Subject: Wireless leak sensor for plant rooms

Hello,

We look after plant rooms, server rooms and basements, and we find leaks too late. We need a LoRaWAN zone leak sensor: a battery transmitter on the wall or a cabinet side, and a sensing rope on the floor. It should alarm before water anywhere along the laid rope is 5 mm deep. It should also report air temperature and humidity, with humidity following the room within a minute. We expect to buy 20,000 sets a year.

The transmitter, with its cable entry, must stay within 95 x 120 x 30 mm and 130 g. It reports every ten minutes at 868 MHz for five years. Some sites want ten years from the same housing. Staff change the battery on site with a screwdriver, and set the unit up with a phone held to the closed case.

Conditions are -20 to +60 °C and IP67. The housing must be rated UL 94 V-0. Units get dropped from about 1 m, and mops catch the cable, so allow for a 30 N pull.

Our installers drill two level holes 75 mm apart, by hand, the second up to 1 mm out either way. They carry 5 x 25 mm plugs and 2.9 x 32 mm pan head screws. Screw heads should not show. Floors may not be drilled. We already stock 4 mm sensing rope in 3 m lengths with two-pin M8 x 1 screw couplings. The set must use it, and the rope must change without tools.

We aim for 30 euros a set ex works, rope and battery included. The maker is a plastics moulder with a small electronics line. Its tools can carry one side action at most, and assembly is by hand, with no robot for laying sealant.

Regards,
Facilities purchasing

---

**Five years of reports, and ten from the same housing**

Five years is 43,800 hours. I estimate a mean current of 0.08 mA with a report every ten minutes, so the battery must give 3.5 Ah. An AA-size lithium cell of 2.6 Ah lasts 3.7 years and loses. An ER18505 holds 4 Ah and lasts 5.7 years. Its lithium thionyl chloride chemistry also works at -20 °C. It dislikes large currents, so a capacitor on the board carries the transmit peaks.

For ten years I provide a second bay and leave it empty in the standard set.

**Two fat cells in 30 mm of depth**

Each cell is 18.5 x 50.5 mm. Stacked in depth, two take 37 mm, which is over the limit. End to end they take 101 mm, and a 17 mm cable gland and two walls bring that past 120 mm. So they lie level, one above the other, at 20 mm pitch. The body becomes 65 x 88.5 mm, and the board keeps about 27 mm above the upper cell for the radio and a printed antenna.

The depth adds up as 0.3 mm of foot, 1.3 of cover under the cell, 0.15 of play, 18.5 of cell, 0.75 of gap, 1 of board, 2.8 of space and 2.2 of front wall. That makes 27 mm. The coil that the phone reads is on the board, and a 0.2 mm ferrite sheet shields it from the cell's steel can.

**A housing that radio can leave**

Aluminium would screen the antenna. It is also too heavy with the same walls: the shell's front and sides hold about 25 cm³, which is 29 g in PC-ABS and 68 g in aluminium. The extra 39 g would take a 110 g transmitter past 130 g. Both halves are therefore injection moulded in V-0 PC-ABS.

**Cells that survive a fall and a screwdriver**

Tagged cells would need a soldering iron on site, so sprung contacts hold them. Four identical contacts are stamped from 0.25 mm stainless spring steel 301, 7 mm wide, and nickel plated for solder. The cell bends each leaf 0.9 mm. A rigidly held leaf 9.4 mm high would press with 3EIδ/L³ = 5.7 N. Give in the bend and foot should bring that to about 4.5 N. The stress at the foot is then 4.5 x 9.4 / 0.073 = 580 MPa.

In a fall the cell must not flatten the contacts. End stops on the cover stand 0.4 mm from the can, so a leaf bends 1.3 mm at most, at about 840 MPa. I count on a yield near 965 MPa. While a cell is pushed in, a rib of the shell 0.8 mm behind each leaf does the same job.

**A seal that stays shut between four screws**

The case must open, so welding is out. A laid bead needs a robot, and a seal moulded onto the cover needs a two-material tool that the price aim can't carry. I use a loose silicone gasket in a groove.

The cover bows between its screws. Each 0.1 mm of bow costs a 1 mm gasket 10% of its height in squeeze, but a 3 mm one only 3%. So the gasket is 3 mm tall and slim. A tongue on the shell presses it by 0.85 mm, or 28%, and the rims then meet, so the screwdriver can't overdo it. The seal runs inside the four M2.5 screws, which keeps their holes out of the sealed space.

Extra screws at mid-side would collide with the cells' ends or the contacts. Instead the groove's inner wall rises 5 mm into the shell as a stiffening lip. I estimate that 18% of squeeze is left after creep.

**Holes drilled by hand**

Wall screws inside the case would pierce the seal, and a separate bracket is one more moulding. Two ears on the cover take the screws at 75 mm. One slot lies level and one upright, each 3.2 x 5 mm, so a 2.9 mm screw can stand 1.05 mm off centre along either. Only a 0.3 mm foot under each ear touches the wall, so the wall screws don't pull the cover off its gasket. Soft oval caps hide the heads, and a notch lets a fingernail under each.

**Room air in, water out**

The vent is a 4 mm hole with a PTFE membrane behind it. On the front it would catch splashes. On a side wall it would need a second side action. It goes in the bottom wall beside the gland, where one slide forms both holes.

Air inside the case would swamp the humidity reading, so a soft EPDM duct joins the membrane to the chip alone. Vapour crosses its 170 mm³ in roughly 170 x 15 / (25 x 9) = 11 s, plus the membrane's delay. A nick in its flange lets the case's own pressure out at the membrane.

**Lead, rope and floor**

A panel socket would add a second sealed connector to every set. The price aim decides for a fixed 3 mm lead through a standard M10 gland, which also grips the cable against a tug. A plain grommet would leave the pull to the board. The lead ends in the M8 coupling. Its threads overlap by 3.1 mm, so about three turns free the rope.

The rope's two wires have a 14 mm lay and lie half a turn apart. Each reaches the underside every 14 mm, with the other 7 mm further on, so shallow water finds both if the rope lies flat. Three nylon clips therefore press it onto the floor, with adhesive pads beside the rope and none under it. The layout shows only a short coil of the 3 m.

**Tools for 20,000 a year**

The shell parts at its rim and uses its one slide at the bottom. The cover needs none: ears, wells and screw seats all open toward the wall or the shell. Caps and clips are injection moulded, and gasket and duct are compression moulded. Contacts come from a progressive die and pads from a steel-rule die. The board has two layers with parts on one side. Gland, vent, lead, rope, inserts, screws and cells are bought.

**Order of assembly**

Heat-set the four inserts and stick in the membrane. Lay the locknut between its ribs and screw in the gland. Solder the contacts to the board in a jig, add the ferrite, screw the board in and push the duct home. Feed the lead through, plug it in and tighten the dome nut. Lay in the cell, press the gasket into the cover and close the case. A cover put on upside down meets the locknut and stands about 5.2 mm off. The screws reach only 4.8 mm past the seam, so they don't catch while it is held level.

**Check against the brief**

- Size: met, 85.3 x 105.6 x 27 mm with ears and gland.
- Mass: met by estimate with one cell, 110 g; missed with the second cell, 110 + 29 = 139 g. To be weighed. Before the ten-year set is released, I ask the buyer whether its sites can take 139 g. If not, one cell must last ten years, which needs a mean current below 4000 mAh / 87,600 h = 0.0457 mA before self-discharge, and may cost them some of the reports.
- Life: five and ten years aren't shown yet. The sums give 5.7 years on one cell and 11.4 on two, before self-discharge, which grows with heat. That loss is to be worked out from the cell maker's data; the current is to be tested.
- Radio, phone set-up and temperature range: to be tested.
- IP67: to be tested. The long sides of the cover are the weak spot.
- V-0: met by the material of both housing halves, if the grade is rated V-0 at 0.75 mm. The cover is 1.3 mm thick under the cells, but the ears' walls thin to about 0.8 mm beside the wells of the wall screws.
- 1 m drop: to be tested. The contacts work close to yield there.
- 30 N pull: to be tested. An outward pull at the gland's mouth, 61 mm below the wall screws, levers the case on the tops of its feet, 6.7 mm above them. With the screws centred in their slots, that puts up to 30 x 68 / 6.7 = 300 N on the two screws until the case's top meets the wall, about 190 N of it on the one nearer the gland. The gland's grip is to be tested too.
- Alarm by 5 mm: the 4 mm rope is under water by then wherever it lies on the floor, and at the tail plug it lifts only about 1 mm. How flat three clips keep 3 m of rope, and the electrical threshold, are to be tested.
- Humidity within a minute: to be tested.
- Air temperature: not shown. The humidity chip must be a type that reads it too, and its lag behind the room is to be measured.
- Wall holes 1 mm out: met, 1.05 mm each way.
- Hidden screws, undrilled floor: met.
- Rope change without tools: met at the coupling, open at the clips. They are stuck down over the rope, so each change takes six fresh pads, and whether the clips peel off by hand is to be tested. If not, they need an arch that opens from above. Only friction keeps the coupling nut from loosening.
- Battery change with a screwdriver: met, but the unit must come off the wall first, so six screws are undone. I accept that for a clean front.
- 30 euros: not costed. The fixed lead, loose gasket, printed antenna, single slide and a board with parts on one side serve it.

design.py (build123d, millimetres) builds the pieces and their assembly, and ends with product, the parts list, where each made piece names the folder of its shop programs. Its other words: bodies: what moves as one, the first standing still; joins: how the copies of a body hold; joints: a tree, each at 0 in the pose drawn; flexible: thin and springy; couples: gears, screws, belts and cables; cables: drawn only; order: each copy with the way it comes from, and how far; show: about six seconds of the product at work; stands: false if it is held, hung or bolted down; mounted: what a wall, door or bench holds; comes_out: pulls right out; yearly: how many are made in a year; spec: the ratings, loads, sizes and flows of such a product; tools: tool points with their payload.

FILE: design.py
"""LoRaWAN zone leak sensor: a sealed battery transmitter on the wall, its lead, and a sensing rope on the floor."""
import functools
import math

from build123d import *


# Case. Its pieces share one frame: X to the right, Y up, Z out from the wall.
CASE_W, CASE_H, CASE_D = 65, 88.5, 26.7
FOOT_H = 0.3  # only the ears touch the wall, so that its screws don't pull the cover off the seal
CASE_OVER_FLOOR = 120
SIDE_R, END_R, CORNER_R, EDGE_R, DOME_R = 230, 170, 15, 10, 1500
DRAFT, INNER_DRAFT, RIB_DRAFT = 1.5, 1, 0.6
SEAM, SEAM_R = 5.5, 0.5
PANEL_W, PANEL_TOP, PANEL_R, PANEL_STEP = 34, 19.5, 2, 0.3
PORT_X, PORT_Z = 8.5, 12.5  # gland to the left, vent to the right
VENT_D, VENT_L, SEAT_D, SEAT_T = 4, 2.6, 13.6, 3.85  # VENT_L: up to its chamfer
WALL, RIM, FLOOR, FLOOR_R, RIB = 2.2, 2.8, 2, 0.4, 1.2
PORT_WALL_Y = -40.5  # flat inner face for locknut and membrane
SCREW_X, SCREW_Y, BOSS_R, NOOK_R = 22.7, 36.7, 4.8, 2
# Heat-set insert M2.5: its knurl is 3.9 across and melts 0.2 a side into the standard hole, d + 1. It is drawn at the hole's size
INSERT_HOLE, INSERT_L = 3.5, 5
BOSS_CORE = [(0, 0), (INSERT_HOLE, 0), (3.38, INSERT_L + 1), (3, 13.5), (1.4, 15.5), (0, 15.5)]  # (diameter, depth): the insert's seat, cored on toward the front
SCREW_HOLE, HEAD_HOLE, HEAD_SEAT = 2.9, 5.4, 2.3

# Pan head screws: diameter, length, head across, head high, tip across, tip long
CASE_SCREW, BOARD_SCREW, WALL_SCREW = (2.5, 8, 5, 2.1, 1.9, 0.3), (1.4, 4, 2.7, 1.15, 0.3, 1.1), (2.9, 32, 5.5, 2.4, 0.6, 2.3)

# Seal: the tongue squeezes the tall, slim gasket (30 Shore A) by 28% where the rims meet. The groove's inner wall rises into the shell
# as a stiffening lip, so that 18% is left where the cover creeps between its screws
TONGUE_W, TONGUE_H = 1.2, 0.85
GROOVE_W, GROOVE_DEPTH, GROOVE_WALL = 1.8, 3, 2
GASKET_W, GASKET_TOP, GASKET_H, GASKET_R = 1.5, 0.7, GROOVE_DEPTH, 0.25
PIPS, PIP_D, PIP_H = 24, 2.1, 1.2  # they wedge the gasket in its groove
LIP_Z, LIP_END, LIP_DRAFT = 10.5, -36.5, 3  # it is open at the bottom only: on a cover turned round it meets the locknut before the screws catch
WINDOW_W, WINDOW_Z = 8.4, 7.7  # where the contacts reach over it

# Ears and their caps
EAR_SPAN, EAR_TIP_R, EAR_ROOT_R, EAR_ANGLE, HOLE_PITCH = 85.3, 10, 4, 34, 75
CAP_L, CAP_W, CAP_H = 13.4, 9.2, 1.3
WELL_L, WELL_W, WELL_FLOOR, EAR_WALL = 11.8, 7.6, 2.2, 1.5
EAR_HOLE, EAR_SLOT = 3.2, 5  # one slot lies level and one upright, for holes drilled by hand
PRY_W, PRY_H = 3, 0.8  # a notch under each cap's rim
SKIRT_H, SKIRT_SIDE_H, SKIRT_WALL, SKIRT_GRIP = 2.8, 1.2, 0.8, 0.1  # its straight sides are short, to pass over a screw that stands off centre
BARB, BARB_Z, BARB_H, BARB_ANGLE = 0.2, 1, 1, 15  # a ring round the skirt grips the well
PLUG_D, PLUG_L, PLUG_BORE, PLUG_SLIT = 5, 25, 2.1, 0.8  # wall plug

# Two bays for ER18505 cells, 18.5 x 50.5
CELL_D, CELL_L, NUB_D, NUB_H = 18.5, 50.5, 5, 1.5
CELL_Z, CELL_PLAY, BAY_Y, BAY_PITCH = 10.7, 0.15, -18.5, 20
BAYS = [BAY_Y, BAY_Y + BAY_PITCH]
DIVIDERS = [BAY_Y + (k - 0.5) * BAY_PITCH for k in range(3)]
DIVIDER_X, DIVIDER_Z, CRADLE_X, CRADLE_TOP = 20.5, LIP_Z + 0.3, 14, 6.5
SADDLE_Y = 5.7  # saddles of the shell hold the can 0.5 clear of the contacts' feet
BACKING_X, BACKING_Z = 26.95, 12  # a rib behind each contact stops it while a cell is pushed in
STOP_Y, END_PLAY = 2, 0.4  # end stops take a knock before the contacts are overbent

# Board: its parts face the rear cover
BOARD_T, BOARD_Z = 1, 21.7
BOARD_W, BOARD_BODY, BOARD_NECK, BOARD_ENDS, BOARD_R = 51, 54, 33, (-36.5, 38), 1
NOTCH_X, NOTCH_TOP, LAND_W = DIVIDER_X - 0.5, DIVIDERS[2] + 1.3, 9.2  # dividers and saddles pass between the contacts' lands
POSTS = [(side * x, y) for x, y in ((20, 17), (13.5, -30)) for side in (-1, 1)]
POST_D, POST_HOLE, POST_DEPTH, BOARD_HOLE = 3.5, 1.1, 3.5, 1.8
HEADER, HEADER_PITCH = (0, -32), 1.25  # where the lead plugs in
SENSOR_Y = -33.6  # the humidity chip
FERRITE_L, FERRITE_W, FERRITE_T = 34, 14, 0.2  # shields the NFC coil from the cell's can

# Cell contact: a leaf with a V nose, on a foot with two solder tabs. It is drawn free; the cell bends it back with 4.5 N
STRIP, STRIP_R, CONTACT_W = 0.25, 1.5, 7
TAB_X, TAB_W, TAB_L = 19.8, 1.2, 2.2
TAB_SLOT, TAB_SLOT_X = (2.6, 1.5), 20.5
PRELOAD, NOSE_OFFSET, FLANK, LEAD_IN, FLANK_ANGLE = 0.9, 0.5, 3.2, 3.9, 40
TAB_Y, TAB_GAP_END = (CONTACT_W - TAB_W) / 2, TAB_X + STRIP_R + STRIP
CONTACT_HOLES = [(side * TAB_SLOT_X, bay + y) for bay in BAYS for side in (-1, 1) for y in (-TAB_Y, TAB_Y)]

# Gland, M10 x 1.5
GLAND_D, GLAND_HOLE, GLAND_AF, GLAND_CORNERS, GLAND_H = 10, 10.2, 13, 14.5, 17
GLAND_HEX, NUT_START, NUT_COLLAR, NUT_HEX_END, DOME_D = 5, 5.8, 1.5, 13.3, 12
GLAND_THREAD, LOCKNUT_H, GLAND_BORE, SLEEVE_D = 7.5, 3.5, 5, 7
O_RING_CORD, O_RING_SEAT, O_RING_ROOM = 1, 0.8, 12.4
TRAP_W, TRAP_L, TRAP_Z, NUT_RELIEF = GLAND_AF + 0.5, 3, 6, 0.6  # two ribs keep the locknut from turning, and the cover clears its corner

# Vent
MEMBRANE_D, MEMBRANE_T, ADHESIVE_T = 8, 0.2, 0.15

# Sensor duct: a soft elbow from the membrane to the humidity chip. Two ribs grip its flange, and a horn of the cover presses it on wall and board
DUCT_FLANGE, DUCT_FLANGE_T, DUCT_D, DUCT_BORE, DUCT_SQUEEZE = 11, 2.5, 5.4, 3.4, 0.2
RECESS_D, RECESS_T = MEMBRANE_D + 0.6, 0.7
BLEED = 0.5  # a nick in its flange lets the case's pressure out at the membrane, away from the chip
DUCT_Z, HORN_T, HORN_Z, HORN_LEAD = PORT_Z - DUCT_FLANGE / 2, 2, 13, 1.2

# Connectors, M8 x 1 screw coupling. Their brass pins are drawn as one with the plugs, and their key is left out
RING_D, RING_L, FLUTES, FLUTE_W, FLUTE_L, FLUTE_DEPTH = 10, 5.6, 12, 1.5, 4.2, 0.5
BARREL_D, BARREL_END, BOOT_D, BOOT_END = 8, 17, 6.2, 33
THREAD_D, THREAD_L, NOSE_D, NOSE_IN, FLANGE_Z, FLANGE_T = 8, 3.3, 5.4, 1, 3.8, 0.8
PIN_D, PIN_L, PIN_X, WASHER_T, MOUTH = 1, 4, 1.5, 0.6, 3
TAIL_CAP_T = 1.7  # the rope's tail is female and takes a further rope; its cap holds the end resistor
COUPLING = (129, 105, 66)  # where lead and rope meet
TAIL, TAIL_ANGLE = (163, 4), -16

LEAD_D, CORE_D, ROPE_D, WIRE_D, WIRE_LAY = 3, 1, 4, 0.6, 14
LEAD_WAY = [(-11, -14, 49), (-23, -20, 45), (-32, -32, 43), (-22, -44, 40), (0, -46, 38), (27, -30, 36), (49, 0, 40), (67, 30, 59),
            (77, 55, 93), (84, 75, 130), (93, 90, 155), (106, 98, 163), (121, 103, 156), (128, 105, 130)]
ROPE_BEND = 7  # down onto the floor
ROPE_WAY = [(146, 118), (138, 132), (122, 130), (100, 104), (109, 76), (138, 74), (165, 103), (161, 143), (123, 151), (81, 106), (93, 68),
            (133, 56), (176, 83), (188, 135), (151, 180), (89, 156), (54, 91), (67, 43), (104, 22)]
CLIP_AT = [0.115, 0.62, 0.91]  # shares of the rope's length
CLIP_L, CLIP_W, CLIP_T, ARCH_R, ARCH_SPREAD = 13, 26, 0.8, ROPE_D / 2 - 0.1, 8  # the arch pinches the rope
PAD_L, PAD_W, PAD_T, PAD_R = 12, 8, 0.5, 1

PORT_WALL = Plane(Location((0, PORT_WALL_Y, PORT_Z), (90 + RIB_DRAFT, 0, 0)))  # its normal points out of the case
BASE = (Align.CENTER, Align.CENTER, Align.MIN)
CORNERS = [(sx * SCREW_X, sy * SCREW_Y) for sx in (-1, 1) for sy in (-1, 1)]
EARS = [(-HOLE_PITCH / 2, 0), (HOLE_PITCH / 2, 0)]
PAD_Y = (CLIP_W - PAD_W) / 2 - PAD_T


def flanks(inset):
    """The four bowed flanks of the case, seen from the front."""
    with BuildSketch() as plan:
        Rectangle(2 * CASE_W, 2 * CASE_H)
        for radius, size, turn in ((SIDE_R, CASE_W, 0), (END_R, CASE_H, 90), (SIDE_R, CASE_W, 180), (END_R, CASE_H, 270)):
            with PolarLocations(radius - size / 2, 1, turn):
                Circle(radius - inset, mode=Mode.INTERSECT)
    return plan.sketch


def outline(inset=0):
    with BuildSketch() as plan:
        add(flanks(inset))
        fillet(plan.vertices(), CORNER_R - inset)
    return plan.sketch


def seal_line(outward=0):
    """The inner edge of the shell's rim, which passes inside the four screws."""
    with BuildSketch() as plan:
        add(rim := flanks(RIM - outward))
        with Locations([(x + math.copysign(BOSS_R, x), y + math.copysign(BOSS_R, y)) for x, y in CORNERS]):
            RectangleRounded(4 * BOSS_R - 2 * outward, 4 * BOSS_R - 2 * outward, BOSS_R - outward, mode=Mode.SUBTRACT)
        fillet(plan.vertices().filter_by(lambda v: rim.wire().distance_to(v) < 0.01), max(NOOK_R + outward, NOOK_R / 2))
    return plan.sketch


def seal_band(width):
    """A band along the middle of the tongue."""
    return seal_line((TONGUE_W + width) / 2) - seal_line((TONGUE_W - width) / 2)


def drafted(plan, start, end, angle):
    """A prism of this plan from Z = start that narrows toward Z = end."""
    with BuildPart() as prism:
        extrude(Pos(Z=start) * plan, end - start, dir=(0, 0, 1))
        draft(prism.faces() - prism.faces().filter_by(Plane.XY), Plane.XY.offset(start), math.copysign(angle, end - start))
    return prism.part


@functools.cache
def pillow(inset=0):
    """The domed body of the case, from the wall outward."""
    with BuildPart() as body:
        add(drafted(outline(inset), 0, CASE_D + 1, DRAFT))
        with Locations((0, 0, CASE_D - DOME_R)):
            Sphere(DOME_R - inset, rotation=(90, 0, 0), mode=Mode.INTERSECT)
        fillet(body.faces().sort_by(Axis.Z)[-1].edges(), EDGE_R - inset)
    return body.part


@functools.cache
def room():
    """The inside of the front shell."""
    with BuildPart() as inside:
        add(drafted(seal_line(), SEAM, CASE_D, INNER_DRAFT))
        add(pillow(WALL), mode=Mode.INTERSECT)
        split(bisect_by=PORT_WALL, keep=Keep.BOTTOM)
    return inside.part


def panel():
    """The panel round gland and vent, as a prism through the bottom wall."""
    with BuildPart() as prism:
        with BuildSketch(Plane.XZ.offset(-PORT_WALL_Y - 1)):
            RectangleRounded(PANEL_W, 2 * PANEL_TOP, PANEL_R)
        extrude(amount=CASE_H / 2)
        split(bisect_by=Plane.XY.offset(SEAM))
    return prism.part


def ribs(slots, low):
    """Ribs that stand in the shell from its front down to Z = low. slots: (x, y, length, turn)."""
    with BuildPart() as part:
        growth = 2 * (CASE_D - low) * math.tan(math.radians(RIB_DRAFT))
        with BuildSketch(Plane.XY.offset(CASE_D)):
            for x, y, length, turn in slots:
                with Locations((x, y)):
                    SlotOverall(length + growth, RIB + growth, rotation=turn)
        extrude(amount=low - CASE_D, taper=RIB_DRAFT)
    return part.part


def side_ribs(inner, rows, low):
    """Ribs from both side walls in to X = inner."""
    return ribs([(s * (CASE_W / 2 + inner) / 2, y, CASE_W / 2 - inner, 0) for s in (-1, 1) for y in rows], low)


def make_front_shell():
    with BuildPart() as fittings:
        add(side_ribs(DIVIDER_X, [bay + y for bay in BAYS for y in (-SADDLE_Y, SADDLE_Y)], CELL_Z))
        with Locations([(0, y, CELL_Z) for y in BAYS]):
            Cylinder(CELL_D / 2, 2 * CASE_W, rotation=(0, 90, 0), mode=Mode.SUBTRACT)
        add(side_ribs(DIVIDER_X, DIVIDERS, DIVIDER_Z))
        add(side_ribs(BACKING_X, BAYS, BACKING_Z))
        add(side_ribs(DIVIDER_X, BAYS, BOARD_Z))  # under the contacts' lands
        for x, width, low in ((-PORT_X, TRAP_W, TRAP_Z), (PORT_X, DUCT_FLANGE - DUCT_SQUEEZE, DUCT_Z)):
            add(ribs([(x + s * (width + RIB) / 2, PORT_WALL_Y, 2 * TRAP_L, 90) for s in (-1, 1)], low))
        with Locations([(x, y, BOARD_Z) for x, y in POSTS]):
            Cone(POST_D / 2, POST_D / 2 + 0.1, CASE_D - BOARD_Z, align=BASE)
        add(pillow(WALL / 2), mode=Mode.INTERSECT)
    with BuildPart() as shell:
        add(pillow())
        split(bisect_by=Plane.XY.offset(SEAM))
        add(panel() - pillow(PANEL_STEP), mode=Mode.SUBTRACT)
        with Locations(PORT_WALL * Pos(-PORT_X, 0, SEAT_T - WALL)):  # flat seat of the gland
            Cylinder(SEAT_D / 2, WALL, align=BASE)
        add(room(), mode=Mode.SUBTRACT)
        add(fittings.part)
        extrude(Pos(Z=SEAM) * seal_band(TONGUE_W), TONGUE_H, dir=(0, 0, -1))
        with Locations([(x, y, SEAM) for x, y in CORNERS]):
            add(turned(*BOSS_CORE), mode=Mode.SUBTRACT)
        with Locations([(x, y, BOARD_Z) for x, y in POSTS]):
            Cylinder(POST_HOLE / 2, POST_DEPTH, align=BASE, mode=Mode.SUBTRACT)
        for x, d in ((-PORT_X, GLAND_HOLE), (PORT_X, VENT_D)):
            with Locations(Location((x, PORT_WALL_Y - SEAT_T / 2, PORT_Z), (90, 0, 0))):
                Cylinder(d / 2, SEAT_T + 1, mode=Mode.SUBTRACT)
        with Locations(Location((PORT_X, PORT_WALL_Y - VENT_L, PORT_Z), (90, 0, 0))):
            Cone(VENT_D / 2, VENT_D / 2 + 1, 1, align=BASE, mode=Mode.SUBTRACT)
    return shell.part


def ears(inset=0):
    """Both ears: a rhombus with round tips."""
    slant = math.radians(EAR_ANGLE)
    x = EAR_SPAN / 2 - EAR_TIP_R + (EAR_TIP_R - inset) / math.cos(slant)
    with BuildSketch() as plan:
        Polygon((x, 0), (0, x / math.tan(slant)), (-x, 0), (0, -x / math.tan(slant)), align=None)
        fillet(plan.vertices().group_by(Axis.Y)[1], EAR_TIP_R - inset)
        Rectangle(2 * EAR_SPAN, CASE_H / 2, mode=Mode.INTERSECT)
    return plan.sketch


def rear_pockets():
    """What is hollowed from the wall side: the screw heads' seats and the cores of the ears"""
    with BuildPart() as pockets:
        with BuildSketch(mode=Mode.PRIVATE) as cores:
            add(ears(EAR_WALL))
            add(outline(), mode=Mode.SUBTRACT)
            Rectangle(EAR_SPAN, WELL_L + 2 * EAR_WALL, mode=Mode.SUBTRACT)
            fillet(cores.vertices(), EAR_WALL / 2)
        add([drafted(core, 0, SEAM - FLOOR, INNER_DRAFT) for core in cores.faces()])
        with Locations(CORNERS):
            Cone(HEAD_HOLE / 2 + 0.05, HEAD_HOLE / 2, HEAD_SEAT, align=BASE)
    return pockets.part


def lip():
    """The groove's inner wall, carried on above the seam"""
    with BuildPart() as wall:
        add(drafted(seal_line((TONGUE_W - GROOVE_W) / 2), SEAM, LIP_Z, LIP_DRAFT))
        for y, width, low in ((LIP_END - CASE_H / 2, CASE_H, SEAM), *[(bay, WINDOW_W, WINDOW_Z) for bay in BAYS]):
            with BuildSketch(Plane.XY.offset(LIP_Z)), Locations((0, y)):
                Rectangle(2 * CASE_W, width)
            extrude(amount=low - LIP_Z, taper=INNER_DRAFT, mode=Mode.SUBTRACT)
    return wall.part


def horn():
    """A stepped rib under and behind the sensor duct"""
    front, back = SENSOR_Y - DUCT_D / 2, SENSOR_Y + DUCT_D / 2 - DUCT_SQUEEZE
    with BuildPart() as rib:
        with BuildSketch(Plane.XY.offset(FLOOR)), Locations((PORT_X, front)):
            Rectangle(RIB + 0.3, back + HORN_T - front, align=(Align.CENTER, Align.MIN))
        extrude(amount=HORN_Z - FLOOR, taper=RIB_DRAFT)
        with BuildSketch(Plane.YZ):
            step = DUCT_Z + DUCT_SQUEEZE
            Polygon((front, step), (back - 0.05, step), (back, HORN_Z - 2 * HORN_LEAD), (back + HORN_LEAD, HORN_Z), (front, HORN_Z), align=None)
        extrude(amount=CASE_W, mode=Mode.SUBTRACT)
    return rib.part


def make_rear_cover():
    with BuildPart() as cover:
        with BuildSketch(mode=Mode.PRIVATE) as plan:
            add(outline())
            add(ears())
            fillet(plan.vertices().filter_by(lambda v: EAR_TIP_R < abs(v.Y) < CASE_H / 4), EAR_ROOT_R)
        add(drafted(plan.sketch, 0, SEAM, DRAFT))
        fillet(cover.faces().sort_by(Axis.Z)[-1].edges(), SEAM_R)
        extrude(Pos(Z=SEAM) * seal_band(GROOVE_W), GROOVE_DEPTH, dir=(0, 0, -1), mode=Mode.SUBTRACT)
        add(lip())
        add(drafted(seal_line((TONGUE_W - GROOVE_W) / 2 - GROOVE_WALL), LIP_Z, FLOOR, RIB_DRAFT), mode=Mode.SUBTRACT)
        fillet(cover.faces().filter_by(Plane.XY).sort_by(Axis.Z)[1].edges(), FLOOR_R)
        with Locations((-PORT_X, PORT_WALL_Y - GROOVE_W / 2, SEAM - NUT_RELIEF)):
            Box(GLAND_AF / 2, LOCKNUT_H, NUT_RELIEF, align=(Align.CENTER, Align.MIN, Align.MIN), mode=Mode.SUBTRACT)
        with BuildSketch(Plane.XY.offset(FLOOR)):  # cradles of the cells
            with Locations([(s * CRADLE_X, DIVIDERS[1]) for s in (-1, 1)]):
                Rectangle(RIB + 0.2, 2 * BAY_PITCH)
        extrude(amount=CRADLE_TOP - FLOOR, taper=INNER_DRAFT)
        with BuildSketch(Plane.XY.offset(FLOOR)):  # end stops of the cells
            with Locations([(s * CASE_W / 2, bay + y) for s in (-1, 1) for bay in BAYS for y in (-STOP_Y, STOP_Y)]):
                Rectangle(CASE_W - CELL_L + 2 * NUB_H, RIB + 0.2)
            add(seal_line(-GROOVE_WALL / 2), mode=Mode.INTERSECT)
        extrude(amount=SEAM - FLOOR, dir=(0, 0, 1), taper=INNER_DRAFT)
        with Locations([(NUB_H / 2, y, CELL_Z) for y in BAYS]):
            Cylinder(CELL_D / 2 + CELL_PLAY, CELL_L - NUB_H + 2 * END_PLAY, rotation=(0, 90, 0), mode=Mode.SUBTRACT)
        with BuildSketch(Plane.XY.offset(WELL_FLOOR)):  # wells for the wall screws and their caps
            with Locations(EARS):
                SlotOverall(WELL_L, WELL_W, rotation=90)
        extrude(amount=SEAM, mode=Mode.SUBTRACT)
        with Locations([(s * EAR_SPAN / 2, 0, SEAM) for s in (-1, 1)]):
            Box(WELL_W, PRY_W, 2 * PRY_H, mode=Mode.SUBTRACT)
        add(horn())
        add(rear_pockets(), mode=Mode.SUBTRACT)
        with BuildSketch(), Locations(EARS):
            SlotOverall(CAP_L, CAP_W, rotation=90)
        extrude(amount=-FOOT_H)
        with BuildSketch(Plane.XY.offset(-FOOT_H)):
            for ear, turn in zip(EARS, (90, 0)):
                with Locations(ear):
                    SlotOverall(EAR_SLOT, EAR_HOLE, rotation=turn)
        extrude(amount=SEAM, mode=Mode.SUBTRACT)
        with Locations(CORNERS):
            Hole(SCREW_HOLE / 2)
    return cover.part


def make_gasket():
    with BuildPart() as gasket:
        add(drafted(seal_band(GASKET_W), 0, GASKET_H, math.degrees(math.atan((GASKET_W - GASKET_TOP) / 2 / GASKET_H))))
        fillet(gasket.faces().sort_by(Axis.Z)[-1].edges(), GASKET_R)
        middle = seal_line(TONGUE_W / 2).wire()
        with Locations([middle @ (k / PIPS) for k in range(PIPS)]):
            Cylinder(PIP_D / 2, PIP_H, align=BASE)
    return gasket.part


def duct_mouth():
    """The duct's recess over the membrane, and its bore as far as the elbow."""
    elbow = SENSOR_Y - PORT_WALL_Y + DUCT_SQUEEZE
    bore = turned((0, -1), (RECESS_D, -1), (RECESS_D, RECESS_T), (DUCT_BORE, RECESS_T), (DUCT_BORE, elbow), (0, elbow + DUCT_BORE / 4))
    return Location((0, PORT_WALL_Y - DUCT_SQUEEZE, PORT_Z), (-90, 0, 0)) * bore

def make_sensor_duct():
    face, foot = PORT_WALL_Y - DUCT_SQUEEZE, BOARD_Z - BOARD_T + DUCT_SQUEEZE
    with BuildPart() as duct:
        with BuildSketch(Plane.XY.offset(DUCT_Z)), Locations((0, face)):
            Rectangle(DUCT_FLANGE, DUCT_FLANGE_T, align=(Align.CENTER, Align.MIN))
            Rectangle(DUCT_D, SENSOR_Y - face, align=(Align.CENTER, Align.MIN))
        extrude(amount=DUCT_FLANGE)
        with Locations((0, SENSOR_Y, DUCT_Z)):
            Cylinder(DUCT_D / 2, foot - DUCT_Z, align=BASE)
        with Locations((0, SENSOR_Y, foot)):
            Hole(DUCT_BORE / 2, foot - PORT_Z + DUCT_BORE)
        with Locations((0, face, PORT_Z)):
            Box(BLEED, 2 * BLEED, DUCT_FLANGE, align=BASE, mode=Mode.SUBTRACT)
        add(duct_mouth(), mode=Mode.SUBTRACT)
    return duct.part

def cap_hollow():
    with BuildPart() as hollow:
        with BuildSketch(Plane.XY.offset(-SKIRT_H)):
            SlotOverall(WELL_L - 2 * SKIRT_WALL, WELL_W - 2 * SKIRT_WALL, rotation=90)
        extrude(amount=SKIRT_H, taper=INNER_DRAFT)
    return hollow.part


def make_screw_cap():
    with BuildPart() as cap:
        with BuildSketch(Plane.XZ) as crown:  # half the section of the low dome
            with BuildLine():
                Polyline((0, CAP_H), (0, 0), (CAP_W / 2, 0), (CAP_W / 2 - 0.05, CAP_H / 2))
                TangentArc((0, CAP_H), (CAP_W / 2 - 0.05, CAP_H / 2), tangent=(1, 0))
            make_face()
        half = crown.sketch.face()
        straight = (CAP_L - CAP_W) / 2
        extrude(half, straight, both=True)
        revolve(Pos(Y=straight) * half, Axis((0, straight, 0), (0, 0, 1)), 180)
        add(cap.part, rotation=(0, 0, 180))
        with BuildSketch():
            SlotOverall(WELL_L + SKIRT_GRIP, WELL_W + SKIRT_GRIP, rotation=90)
        extrude(amount=-SKIRT_H)
        with BuildSketch(Plane.XY.offset(-BARB_Z)):
            SlotOverall(WELL_L + 2 * BARB, WELL_W + 2 * BARB, rotation=90)
        extrude(amount=-BARB_H, taper=BARB_ANGLE)
        chamfer(cap.faces().sort_by(Axis.Z)[0].edges(), SKIRT_WALL / 3)
        add(cap_hollow(), mode=Mode.SUBTRACT)
        with Locations((0, 0, -SKIRT_SIDE_H)):
            Box(CAP_W, WELL_L - WELL_W, SKIRT_H, align=(Align.CENTER, Align.CENTER, Align.MAX), mode=Mode.SUBTRACT)
    return cap.part


def board_outline():
    low, high = BOARD_ENDS
    with BuildSketch() as plan:
        Rectangle(BOARD_W, BOARD_BODY)
        with Locations((0, (low + high) / 2)):
            Rectangle(BOARD_NECK, high - low)
        with Locations([(s * BOARD_W / 2, NOTCH_TOP) for s in (-1, 1)]):
            Rectangle(BOARD_W - 2 * NOTCH_X, BOARD_BODY, align=(Align.CENTER, Align.MAX), mode=Mode.SUBTRACT)
        with Locations([(0, y) for y in BAYS]):
            Rectangle(BOARD_W, LAND_W)
        fillet(plan.vertices(), BOARD_R)
    return plan.sketch


def make_board():
    """Button and lamp stay inside the sealed case and are used with the rear cover off"""
    with BuildPart() as board:
        extrude(board_outline(), BOARD_T, dir=(0, 0, 1))
        with Locations(POSTS):
            Hole(BOARD_HOLE / 2)
        with BuildSketch(), Locations(CONTACT_HOLES):
            SlotOverall(*TAB_SLOT)
        extrude(amount=BOARD_T, mode=Mode.SUBTRACT)
    return board.part


def contact_line():
    """Corners of the strip's middle line over the board: tab's tip, toe, heel, knee, nose on the cell's pole, end of the lead-in."""
    flare = math.radians(FLANK_ANGLE)
    x, z = CELL_L / 2 - PRELOAD + STRIP + STRIP_R - (STRIP_R + STRIP / 2) / math.cos(flare), BOARD_Z - BOARD_T - CELL_Z - NOSE_OFFSET
    heel, rise = x + FLANK * math.sin(flare), FLANK * math.cos(flare)
    return [(TAB_X, -TAB_L), (TAB_X, STRIP / 2), (heel, STRIP / 2), (heel, z - rise), (x, z), (x + LEAD_IN * math.sin(flare), z + LEAD_IN * math.cos(flare))]


def make_cell_contact():
    with BuildPart() as contact:
        with BuildSketch(Plane.XZ):
            with BuildLine():
                FilletPolyline(contact_line(), radius=STRIP_R + STRIP / 2)
            trace(line_width=STRIP)
        extrude(amount=CONTACT_W / 2, both=True)
        with Locations((TAB_X, 0, 0)):  # the gap between the tabs
            Box(2 * (TAB_GAP_END - TAB_X), CONTACT_W - 2 * TAB_W, 3 * TAB_L, mode=Mode.SUBTRACT)
    return contact.part


def arch(radius):
    """The clip's arch over the rope, with legs that spread toward the floor."""
    with BuildSketch(Plane.YZ) as section:
        with Locations((0, ROPE_D / 2)):
            Circle(radius)
        with Locations((0, PAD_T)):
            Rectangle(CLIP_W, CLIP_W, align=(Align.CENTER, Align.MAX), mode=Mode.SUBTRACT)
        spread = math.radians(ARCH_SPREAD)
        y, z = radius * math.cos(spread), ROPE_D / 2 + radius * math.sin(spread)
        Polygon((y, z), (-y, z), (-y - (z - PAD_T) * math.tan(spread), PAD_T), (y + (z - PAD_T) * math.tan(spread), PAD_T), align=None)
    return section.sketch


def make_rope_clip():
    with BuildPart() as clip:
        with BuildSketch(Plane.XY.offset(PAD_T)):
            RectangleRounded(CLIP_L, CLIP_W, CLIP_T / 2)
        extrude(amount=CLIP_T)
        extrude(arch(ARCH_R + CLIP_T), CLIP_L / 2, both=True)
        extrude(arch(ARCH_R), CLIP_L, both=True, mode=Mode.SUBTRACT)
    return clip.part


def make_clip_pad():
    with BuildPart() as pad:
        with BuildSketch():
            RectangleRounded(PAD_L, PAD_W, PAD_R)
        extrude(amount=PAD_T)
    return pad.part


# Bought parts

def turned(*profile):
    """A round part from its (diameter, z) corners."""
    with BuildPart() as part:
        with BuildSketch(Plane.XZ):
            Polygon([(d / 2, z) for d, z in profile], align=None)
        revolve(axis=Axis.Z)
    return part.part


def tube(outer, inner, low, high):
    return turned((inner, low), (outer, low), (outer, high), (inner, high))


def hexagon(low, high, rotation=0):
    with BuildPart() as part:
        with BuildSketch(Plane.XY.offset(low)):
            RegularPolygon(GLAND_AF / 2, 6, major_radius=False, rotation=rotation)
        extrude(amount=high - low)
        add(turned((0, low), (GLAND_CORNERS, low), (GLAND_CORNERS, high - 0.5), (GLAND_AF - 0.2, high), (0, high)), mode=Mode.INTERSECT)
    return part.part


def pan_screw(d, length, head_d, head_h, tip_d, tip_l):
    with BuildPart() as screw:
        add(turned((0, -length), (tip_d, -length), (d, tip_l - length), (d, 0), (head_d, 0), (head_d, 0.45 * head_h), (0.6 * head_d, head_h), (0, head_h)))
        with Locations((0, 0, head_h)):
            for turn in (0, 90):
                Box(0.5 * head_d, 0.12 * head_d, head_h, rotation=(0, 0, turn), mode=Mode.SUBTRACT)
    return screw.part


def make_wall_plug():
    with BuildPart() as plug:
        add(tube(PLUG_D, PLUG_BORE, -PLUG_L, 0))
        chamfer(plug.faces().sort_by(Axis.Z)[0].outer_wire().edges(), PLUG_SLIT)
        with Locations((0, 0, -PLUG_L)):
            Box(2 * PLUG_D, PLUG_SLIT, 1.3 * PLUG_L, mode=Mode.SUBTRACT)
    return plug.part


def make_gland_o_ring():
    with BuildPart() as ring:
        Torus((GLAND_D + O_RING_CORD) / 2, O_RING_CORD / 2)
    return ring.part


def make_cell():
    end = CELL_L / 2
    return turned((0, -end), (CELL_D - 1, -end), (CELL_D, 0.5 - end), (CELL_D, end - NUB_H - 0.5), (CELL_D - 1, end - NUB_H), (NUB_D, end - NUB_H), (NUB_D, end), (0, end))


def make_gland_body():
    with BuildPart() as body:
        add(hexagon(0, GLAND_HEX, 30))
        add(tube(GLAND_D, 0, -GLAND_THREAD, NUT_HEX_END - 1))
        add(tube(O_RING_ROOM, GLAND_D, 0, O_RING_SEAT), mode=Mode.SUBTRACT)
        add(tube(GLAND_BORE, 0, -GLAND_THREAD, GLAND_H), mode=Mode.SUBTRACT)
        add(tube(SLEEVE_D, 0, NUT_START, GLAND_H), mode=Mode.SUBTRACT)
    return body.part


def make_gland_sleeve():
    """As the dome nut has closed it on the lead."""
    return turned((LEAD_D, NUT_START), (SLEEVE_D, NUT_START), (SLEEVE_D, NUT_HEX_END), (GLAND_BORE + 0.6, GLAND_H - 1), (LEAD_D, GLAND_H - 1))


def make_gland_nut():
    with BuildPart() as nut:
        add(turned((0, NUT_START), (DOME_D, NUT_START), (DOME_D, NUT_HEX_END), (DOME_D - 1, GLAND_H), (0, GLAND_H)))
        fillet(nut.edges().sort_by(Axis.Z)[-1], 1.2)
        add(hexagon(NUT_START, NUT_HEX_END))
        add(tube(GLAND_CORNERS, 0, NUT_START, NUT_START + NUT_COLLAR))
        add(turned((0, NUT_START), (GLAND_D, NUT_START), (GLAND_D, NUT_HEX_END - 0.5), (SLEEVE_D, NUT_HEX_END), (GLAND_BORE + 0.6, GLAND_H - 1),
                   (GLAND_BORE + 0.6, GLAND_H), (0, GLAND_H)), mode=Mode.SUBTRACT)
    return nut.part


def make_gland_locknut():
    return hexagon(0, LOCKNUT_H, 30) - tube(GLAND_D, 0, 0, LOCKNUT_H)


def ribbed_ring(low, high):
    with BuildPart() as ring:
        add(tube(RING_D, 0, low, high))
        chamfer(ring.edges().filter_by(GeomType.CIRCLE), 0.25)
        with Locations((0, 0, (low + high) / 2)), PolarLocations(RING_D / 2, FLUTES):
            Box(2 * FLUTE_DEPTH, FLUTE_W, FLUTE_L, mode=Mode.SUBTRACT)
    return ring.part


def overmould(cable_d):
    """Barrel and boot behind a connector's ring, with the cable's mouth."""
    with BuildPart() as body:
        add(turned((0, RING_L), (BARREL_D, RING_L), (BARREL_D, BARREL_END), (BOOT_D, BARREL_END), (BOOT_D, BOOT_END), (0, BOOT_END)))
        circles = body.edges().filter_by(GeomType.CIRCLE).group_by(Axis.Z)
        fillet([circles[1].sort_by(SortBy.RADIUS)[-1], *circles[2]], 0.5)
        add(tube(cable_d, 0, BOOT_END - MOUTH, BOOT_END), mode=Mode.SUBTRACT)
    return body.part


def pins(low):
    with BuildPart() as pair:
        with Locations((-PIN_X, 0, low), (PIN_X, 0, low)):
            Cylinder(PIN_D / 2, PIN_L, align=BASE)
    return pair.part


def make_socket(cable_d):
    with BuildPart() as socket:
        add(overmould(cable_d))
        add(tube(NOSE_D, 0, -NOSE_IN, RING_L))
        add(tube(THREAD_D - 0.4, 0, FLANGE_Z, FLANGE_Z + FLANGE_T))
        add(pins(-NOSE_IN), mode=Mode.SUBTRACT)
    return socket.part


def make_coupling_nut():
    with BuildPart() as nut:
        add(ribbed_ring(0.2, RING_L - 0.1))
        add(tube(THREAD_D, 0, 0, FLANGE_Z + FLANGE_T), mode=Mode.SUBTRACT)
        Hole(NOSE_D / 2 + 0.1)
    return nut.part


def plugged(back):
    """The male half of a coupling: thread, well and pins on this back."""
    with BuildPart() as plug:
        add(back)
        add(tube(THREAD_D, 0, 0, THREAD_L))
        add(tube(NOSE_D + 0.1, 0, -NOSE_IN, THREAD_L), mode=Mode.SUBTRACT)
        add(pins(-NOSE_IN - 0.2))
    return plug.part


def make_rope_plug():
    return plugged(Rot(180, 0, 0) * overmould(ROPE_D + WIRE_D / 2) + ribbed_ring(-RING_L, 0))


def make_tail_cap():
    return plugged(tube(RING_D - 2 * FLUTE_DEPTH, 0, -TAIL_CAP_T, 0))


# Places
CASE = Location((0, 0, CASE_OVER_FLOOR), (90, 0, 0))
BOARD = CASE * Location((0, 0, BOARD_Z), (0, 180, 0))
GLAND = CASE * PORT_WALL.location * Pos(-PORT_X, 0, SEAT_T)
VENT = CASE * PORT_WALL.location * Location((PORT_X, 0, 0), (180, 0, 0))
TAIL_TILT = math.atan((RING_D - BOOT_D) / 2 / (BOOT_END - RING_L))  # it lies on its ring and on the end of its boot
TAIL_END = Location((*TAIL, RING_D / 2 + RING_L * math.tan(TAIL_TILT)), (0, 0, TAIL_ANGLE)) * Rot(0, -90 - math.degrees(TAIL_TILT), 0)
UP, DOWN, FRONT, BACK = (0, 0, 1), (0, 0, -1), (0, -1, 0), (0, 1, 0)


def spot(place, x, y, z):
    return (place * Pos(x, y, z)).position


ALONG_TAIL, OUT_OF_GLAND = -Plane(TAIL_END).z_dir, Plane(GLAND).z_dir
with BuildLine() as laid:
    drop = Line(Vector(COUPLING) - (0, 0, BOOT_END - MOUTH), (*COUPLING[:2], ROPE_BEND + ROPE_D / 2))
    foot = TangentArc(drop @ 1, drop @ 1 + (ROPE_BEND, 0, -ROPE_BEND), tangent=DOWN)
    coil = Spline(foot @ 1, *[(x, y, ROPE_D / 2) for x, y in ROPE_WAY], spot(TAIL_END, 0, 0, BOOT_END), tangents=(foot % 1, ALONG_TAIL), tangent_scalars=(1, 1))
    Line(coil @ 1, spot(TAIL_END, 0, 0, BOOT_END - MOUTH))
ROPE = laid.wire()
LEAD = Spline(spot(GLAND, 0, 0, GLAND_H), *LEAD_WAY, Vector(COUPLING) + (0, 0, BOOT_END - MOUTH), tangents=(DOWN, DOWN), tangent_scalars=(1, 1))
CLIPS = [Location(((ROPE @ u).X, (ROPE @ u).Y, 0), (0, 0, math.degrees(math.atan2((ROPE % u).Y, (ROPE % u).X)))) for u in CLIP_AT]


def copies(name, count):
    return [f"{name}-{k + 1}" for k in range(count)]


def way(curve, count, body="frame"):
    """A cable's stations along a curve."""
    return [[body, curve @ (k / count), curve % (k / count)] for k in range(count + 1)]


def sensing_wire(phase):
    """One of the rope's two wires."""
    count, radius, stations, across = round(4 * ROPE.length / WIRE_LAY), ROPE_D / 2 - WIRE_D / 4, [], Vector(1, 0, 0)
    for k, (body, at, along) in enumerate(way(ROPE, count)):
        across = (across - along * across.dot(along)).normalized()
        out = across.rotate(Axis((0, 0, 0), along), phase - 90 * k)
        stations.append([body, at + out * radius, (along * WIRE_LAY - along.cross(out) * 2 * math.pi * radius).normalized()])
    return {"d": WIRE_D, "finish": "black plastic", "through": stations}


def lead_core(side, colour):
    """One of the lead's two cores, from the jacket's end to the header on the board; their crimped plug is left out"""
    start, end = spot(GLAND, side * CORE_D / 2, 0, -GLAND_THREAD), spot(BOARD, HEADER[0] - side * HEADER_PITCH / 2, HEADER[1], BOARD_T)
    return {"d": CORE_D, "finish": f"{colour} plastic", "through": [["frame", start, UP], ["frame", end + Vector(0, 5, 0), FRONT], ["frame", end, FRONT]]}


GLAND_NAME = "cable gland M10 x 1.5, cable 2 to 4.5 mm, nylon, IP68"
VENT_NAME = "self-adhesive vent 8 mm, porous PTFE on an acrylic ring, IP67"
LEAD_NAME = "two-core lead with moulded M8 socket, IP67"
ROPE_NAME = "water sensing rope 4 mm x 3 m with moulded M8 plugs, male and female, IP67"
CAP_NAME = "M8 end cap with 3.3 Mohm end-of-line resistor, IP67"
BLACK, GLAND_GREY = "#332f2f plastic", "#bfc1c5 plastic"


def thread(male, d, pitch, low, high):
    return [{"male": male, "d": d, "pitch": pitch, "from": [0, 0, low], "to": [0, 0, high]}]


if __name__ == "__main__":
    insert, cap, contact, clip, pad = tube(INSERT_HOLE, CASE_SCREW[0], -INSERT_L, 0), make_screw_cap(), make_cell_contact(), make_rope_clip(), make_clip_pad()
    case_screw, board_screw, wall_screw = (pan_screw(*sizes) for sizes in (CASE_SCREW, BOARD_SCREW, WALL_SCREW))
    wall_plug, nut, washer = make_wall_plug(), make_coupling_nut(), tube(THREAD_D - 0.5, NOSE_D, FLANGE_Z - WASHER_T, FLANGE_Z)
    assembly = Compound(children=[
        CASE * make_front_shell(),  # Front shell-1
        CASE * make_rear_cover(),  # Rear cover-1
        CASE * Pos(Z=SEAM - GROOVE_DEPTH) * make_gasket(),  # Gasket-1
        *[CASE * Location((x, y, SEAM), (180, 0, 0)) * insert for x, y in CORNERS],  # Insert
        *[CASE * Location((x, y, HEAD_SEAT), (180, 0, 0)) * case_screw for x, y in CORNERS],  # Case screw
        *[CASE * Pos(x, y, SEAM) * cap for x, y in EARS],  # Screw cap
        *[CASE * Pos(x, y, WELL_FLOOR) * wall_screw for x, y in EARS],  # Wall screw
        *[CASE * Pos(x, y, -FOOT_H) * wall_plug for x, y in EARS],  # Wall plug
        BOARD * make_board(),  # Board-1
        BOARD * Pos(0, BAY_Y, BOARD_T) * Box(FERRITE_L, FERRITE_W, FERRITE_T, align=BASE),  # Ferrite sheet-1
        *[BOARD * Pos(x, y, BOARD_T) * board_screw for x, y in POSTS],  # Board screw
        *[BOARD * Location((0, y, BOARD_T), (0, 0, turn)) * contact for y in BAYS for turn in (0, 180)],  # Cell contact
        CASE * Location((0, BAY_Y, CELL_Z), (0, -90, 0)) * make_cell(),  # Cell-1
        VENT * tube(MEMBRANE_D, VENT_D + 0.5, 0, ADHESIVE_T),  # Vent adhesive ring-1
        VENT * tube(MEMBRANE_D, 0, ADHESIVE_T, ADHESIVE_T + MEMBRANE_T),  # Vent membrane-1
        CASE * Pos(X=PORT_X) * make_sensor_duct(),  # Sensor duct-1
        GLAND * make_gland_body(),  # Gland body-1
        GLAND * Pos(Z=O_RING_SEAT - O_RING_CORD / 2) * make_gland_o_ring(),  # Gland O-ring-1
        GLAND * make_gland_sleeve(),  # Gland sleeve-1
        GLAND * make_gland_nut(),  # Gland nut-1
        GLAND * Location((0, 0, -SEAT_T), (180, 0, 0)) * make_gland_locknut(),  # Gland locknut-1
        Pos(COUPLING) * make_socket(LEAD_D),  # Lead socket-1
        Pos(COUPLING) * nut,  # Coupling nut-1
        Pos(COUPLING) * washer,  # Coupling seal-1
        Pos(COUPLING) * make_rope_plug(),  # Rope plug-1
        TAIL_END * make_socket(ROPE_D + WIRE_D / 2),  # Tail plug-1
        TAIL_END * nut,  # Tail nut-1
        TAIL_END * make_tail_cap(),  # Tail cap-1
        TAIL_END * washer,  # Tail seal-1
        *[place * clip for place in CLIPS],  # Rope clip
        *[place * Pos(Y=y) * pad for place in CLIPS for y in (-PAD_Y, PAD_Y)],  # Clip pad
    ])

product = {
    "name": "LoRaWAN zone leak sensor",
    "yearly": 20000,
    "pieces": {
        "Front shell": {"folder": "front_shell", "material": "PC-ABS V0", "finish": "#f6f6f6 plastic"},
        "Rear cover": {"folder": "rear_cover", "material": "PC-ABS V0", "finish": "#c4c4c4 plastic"},
        "Gasket": {"folder": "gasket", "material": "silicone", "finish": "#8a8d90 rubber"},
        "Sensor duct": {"folder": "sensor_duct", "material": "rubber EPDM", "finish": "#8a8d90 rubber"},  # 40 Shore A, peroxide cured; its wall keeps the case's vapour from the chip
        "Screw cap": {"folder": "screw_cap", "material": "TPE", "finish": "#c4c4c4 plastic"},
        "Board": {"folder": "board", "material": "FR4", "finish": "black"},
        "Cell contact": {"folder": "cell_contact", "material": "stainless spring steel 301", "finish": "nickel", "flexible": True},
        "Rope clip": {"folder": "rope_clip", "material": "PA6", "finish": "#e8e8e8 plastic"},
        "Clip pad": {"folder": "clip_pad", "material": "foam", "finish": "white"},  # tape that sticks on both sides
        "Insert": {"bought": "INSERT M2.5x5"},
        "Case screw": {"bought": "ISO7045 M2.5x8", "material": "stainless steel 304", "finish": "stainless steel"},
        "Board screw": {"bought": "TAPPING 1.4x4"},
        "Wall screw": {"bought": "TAPPING 2.9x32", "material": "stainless steel 304", "finish": "stainless steel"},
        "Wall plug": {"bought": "nylon wall plug 5 x 25", "material": "PA6", "finish": "grey plastic", "grams": 0.3},
        "Cell": {"bought": "ER18505 cell 3.6 V 4000 mAh, lithium thionyl chloride, not rechargeable", "material": "steel", "finish": "#e6e2ee plastic", "grams": 29},
        "Ferrite sheet": {"bought": "self-adhesive NFC ferrite sheet 34 x 14 x 0.2", "material": "ferrite", "finish": "black", "grams": 0.3},
        "Vent adhesive ring": {"bought": VENT_NAME, "material": "acrylic", "finish": "white", "grams": 0.01},
        "Vent membrane": {"bought": VENT_NAME, "material": "PTFE", "finish": "black", "grams": 0.02},
        "Gland body": {"bought": GLAND_NAME, "material": "PA6", "finish": GLAND_GREY, "grams": 1.5, "threads": thread(True, GLAND_D, 1.5, 0, -GLAND_THREAD) + thread(True, GLAND_D, 1.5, GLAND_HEX, NUT_HEX_END - 1)},
        "Gland O-ring": {"bought": "ORING 10x1", "material": "rubber EPDM"},
        "Gland sleeve": {"bought": GLAND_NAME, "material": "rubber EPDM", "finish": "black rubber", "grams": 0.4},
        "Gland nut": {"bought": GLAND_NAME, "material": "PA6", "finish": GLAND_GREY, "grams": 0.9, "threads": thread(False, GLAND_D, 1.5, NUT_START, NUT_HEX_END - 0.5)},
        "Gland locknut": {"bought": "nylon locknut M10 x 1.5", "material": "PA6", "finish": GLAND_GREY, "grams": 0.3, "threads": thread(False, GLAND_D, 1.5, 0, LOCKNUT_H)},
        "Lead socket": {"bought": LEAD_NAME, "material": "PVC", "finish": BLACK, "grams": 2},

        "Coupling nut": {"bought": LEAD_NAME, "material": "PA6", "finish": BLACK, "grams": 0.2, "threads": thread(False, THREAD_D, 1, 0.2, FLANGE_Z)},
        "Coupling seal": {"bought": LEAD_NAME, "material": "rubber EPDM", "finish": "black rubber", "grams": 0.02},
        "Rope plug": {"bought": ROPE_NAME, "material": "PA6", "finish": BLACK, "grams": 2, "threads": thread(True, THREAD_D, 1, 0, THREAD_L)},
        "Tail plug": {"bought": ROPE_NAME, "material": "PA6", "finish": BLACK, "grams": 2},
        "Tail nut": {"bought": ROPE_NAME, "material": "PA6", "finish": BLACK, "grams": 0.2, "threads": thread(False, THREAD_D, 1, 0.2, FLANGE_Z)},
        "Tail seal": {"bought": ROPE_NAME, "material": "rubber EPDM", "finish": "black rubber", "grams": 0.02},
        "Tail cap": {"bought": CAP_NAME, "material": "PA6", "finish": BLACK, "grams": 0.3, "threads": thread(True, THREAD_D, 1, 0, THREAD_L)},
    },
    "bodies": {"frame": ["Rear cover-1"], "socket": ["Lead socket-1", "Coupling seal-1"], "nut": ["Coupling nut-1"], "tail nut": ["Tail nut-1"], "cap": ["Tail cap-1"]},
    "joins": [
        *[[insert, "Front shell-1", "press"] for insert in copies("Insert", 4)],  # pressed in hot
        *[[cap, "Rear cover-1", "press"] for cap in copies("Screw cap", 2)],
        *[[contact, "Board-1", "solder"] for contact in copies("Cell contact", 4)],
        *[[pad, f"Rope clip-{k // 2 + 1}", "glue"] for k, pad in enumerate(copies("Clip pad", 6))],
        ["Vent adhesive ring-1", "Front shell-1", "glue"],
        ["Ferrite sheet-1", "Board-1", "glue"],
    ],

    "joints": [
        {"name": "unplug", "type": "slide", "on": "frame", "moves": "socket", "at": COUPLING, "axis": UP, "range": [0, 5], "comes_out": True},
        {"name": "coupling", "type": "hinge", "on": "socket", "moves": "nut", "at": COUPLING, "axis": UP, "range": [0, 5 * 360]},
        {"name": "tail ring", "type": "hinge", "on": "frame", "moves": "tail nut", "at": TAIL_END.position, "axis": -ALONG_TAIL, "range": [0, 5 * 360]},
        {"name": "tail cap", "type": "slide", "on": "frame", "moves": "cap", "at": TAIL_END.position, "axis": ALONG_TAIL, "range": [0, 5], "comes_out": True},
    ],
    # The threads draw the halves for the first three turns; the last 2 mm are pulled by hand
    "couples": [{"follows": "unplug", "drive": "coupling", "ratio": 1 / 360, "between": ["Rope plug-1", "Coupling nut-1"]},
                {"follows": "tail cap", "drive": "tail ring", "ratio": 1 / 360, "between": ["Tail cap-1", "Tail nut-1"]}],
    "cables": [
        {"d": LEAD_D, "finish": "#58585a rubber", "through": [["frame", spot(GLAND, 0, 0, -GLAND_THREAD), DOWN], *way(LEAD, 24)[:-3], ["socket", LEAD @ 1, DOWN]]},
        lead_core(-1, "red"),
        lead_core(1, "black"),
        {"d": ROPE_D, "finish": "#fcc41e plastic", "through": way(ROPE, 120)},
        sensing_wire(0),
        sensing_wire(180),
    ],
    "order": [
        {"group": "board", "steps": [{"put": ["Board-1"]}, {"put": [*copies("Cell contact", 4), "Ferrite sheet-1"], "from": BACK, "travel": 15}]},  # the contacts are soldered in a jig
        {"group": "transmitter", "steps": [
            {"put": ["Front shell-1"]},
            {"put": copies("Insert", 4), "from": BACK, "travel": 10},
            {"put": ["Vent adhesive ring-1", "Vent membrane-1"], "path": [[0, 0, 5], [0, 20, 0]]},
            {"group": "gland", "steps": [
                {"put": ["Gland body-1"]},
                {"put": ["Gland O-ring-1"], "from": -OUT_OF_GLAND, "travel": 12},
                {"put": ["Gland sleeve-1"], "from": OUT_OF_GLAND, "travel": 12},
                {"put": ["Gland nut-1"], "from": OUT_OF_GLAND, "travel": 15}]},
            {"put": ["Gland locknut-1"], "path": [OUT_OF_GLAND * -1, [0, 20, 0]]},  # between its ribs
            {"put": ["@gland"], "from": OUT_OF_GLAND, "travel": 15},
            {"put": ["@board"], "from": BACK, "travel": 30},
            {"put": copies("Board screw", 4), "from": BACK, "travel": 25},
            {"put": ["Sensor duct-1"], "path": [[0, 0, 1], [0, 20, 0]]},
            # Here the lead is fed through the gland and plugged in, and only then is the dome nut tightened
            {"put": ["Cell-1"], "from": BACK, "travel": 25},
            {"group": "cover", "steps": [{"put": ["Rear cover-1"]}, {"put": ["Gasket-1"], "from": FRONT, "travel": 10}]},
            {"put": ["@cover"], "from": BACK, "travel": 15},
            {"put": copies("Case screw", 4), "from": BACK, "travel": 15}]},
        {"put": copies("Wall plug", 2)},
        {"put": ["@transmitter"], "from": FRONT, "travel": 30},
        {"put": copies("Wall screw", 2), "from": FRONT, "travel": 30},
        {"put": copies("Screw cap", 2), "from": FRONT, "travel": 50},
        {"put": ["Rope plug-1", "Tail plug-1", "Tail nut-1", "Tail seal-1"], "from": UP, "travel": 15},
        {"put": ["Tail cap-1"], "from": ALONG_TAIL, "travel": 10},
        *[step for k, clip in enumerate(copies("Rope clip", 3)) for step in (
            {"group": f"clip {k + 1}", "steps": [{"put": [clip]}, {"put": copies("Clip pad", 6)[2 * k:2 * k + 2], "from": DOWN, "travel": 10}]},
            {"put": [f"@clip {k + 1}"], "from": UP, "travel": 10})],
        {"put": ["Lead socket-1", "Coupling nut-1", "Coupling seal-1"], "from": UP, "travel": 15},
    ],
    "show": [
        {"move": {"coupling": 5 * 360, "tail ring": 5 * 360}, "seconds": 2},
        {"move": {"coupling": 0, "tail ring": 0}, "seconds": 2.5},
        {"light": True, "seconds": 1.5},
    ],
    "stands": False,
    "mounted": ["Rear cover-1", *copies("Wall screw", 2)],  # the wall holds the screws through their plugs, and the pads stick to the floor
    "spec": {
        "volts": 3.6, "watts": 0.3, "ip": 67, "grams": 110,  # watts while it sends; the mean is a thousandth of that
        "mates": [["Rear cover-1", "holes 75"], ["Rope plug-1", "M8x1"]],
        "swap": {"pull": UP, "grip": "Lead socket-1", "release": "coupling", "tools": False},  # the rope; changing the cell takes a screwdriver
    },
}
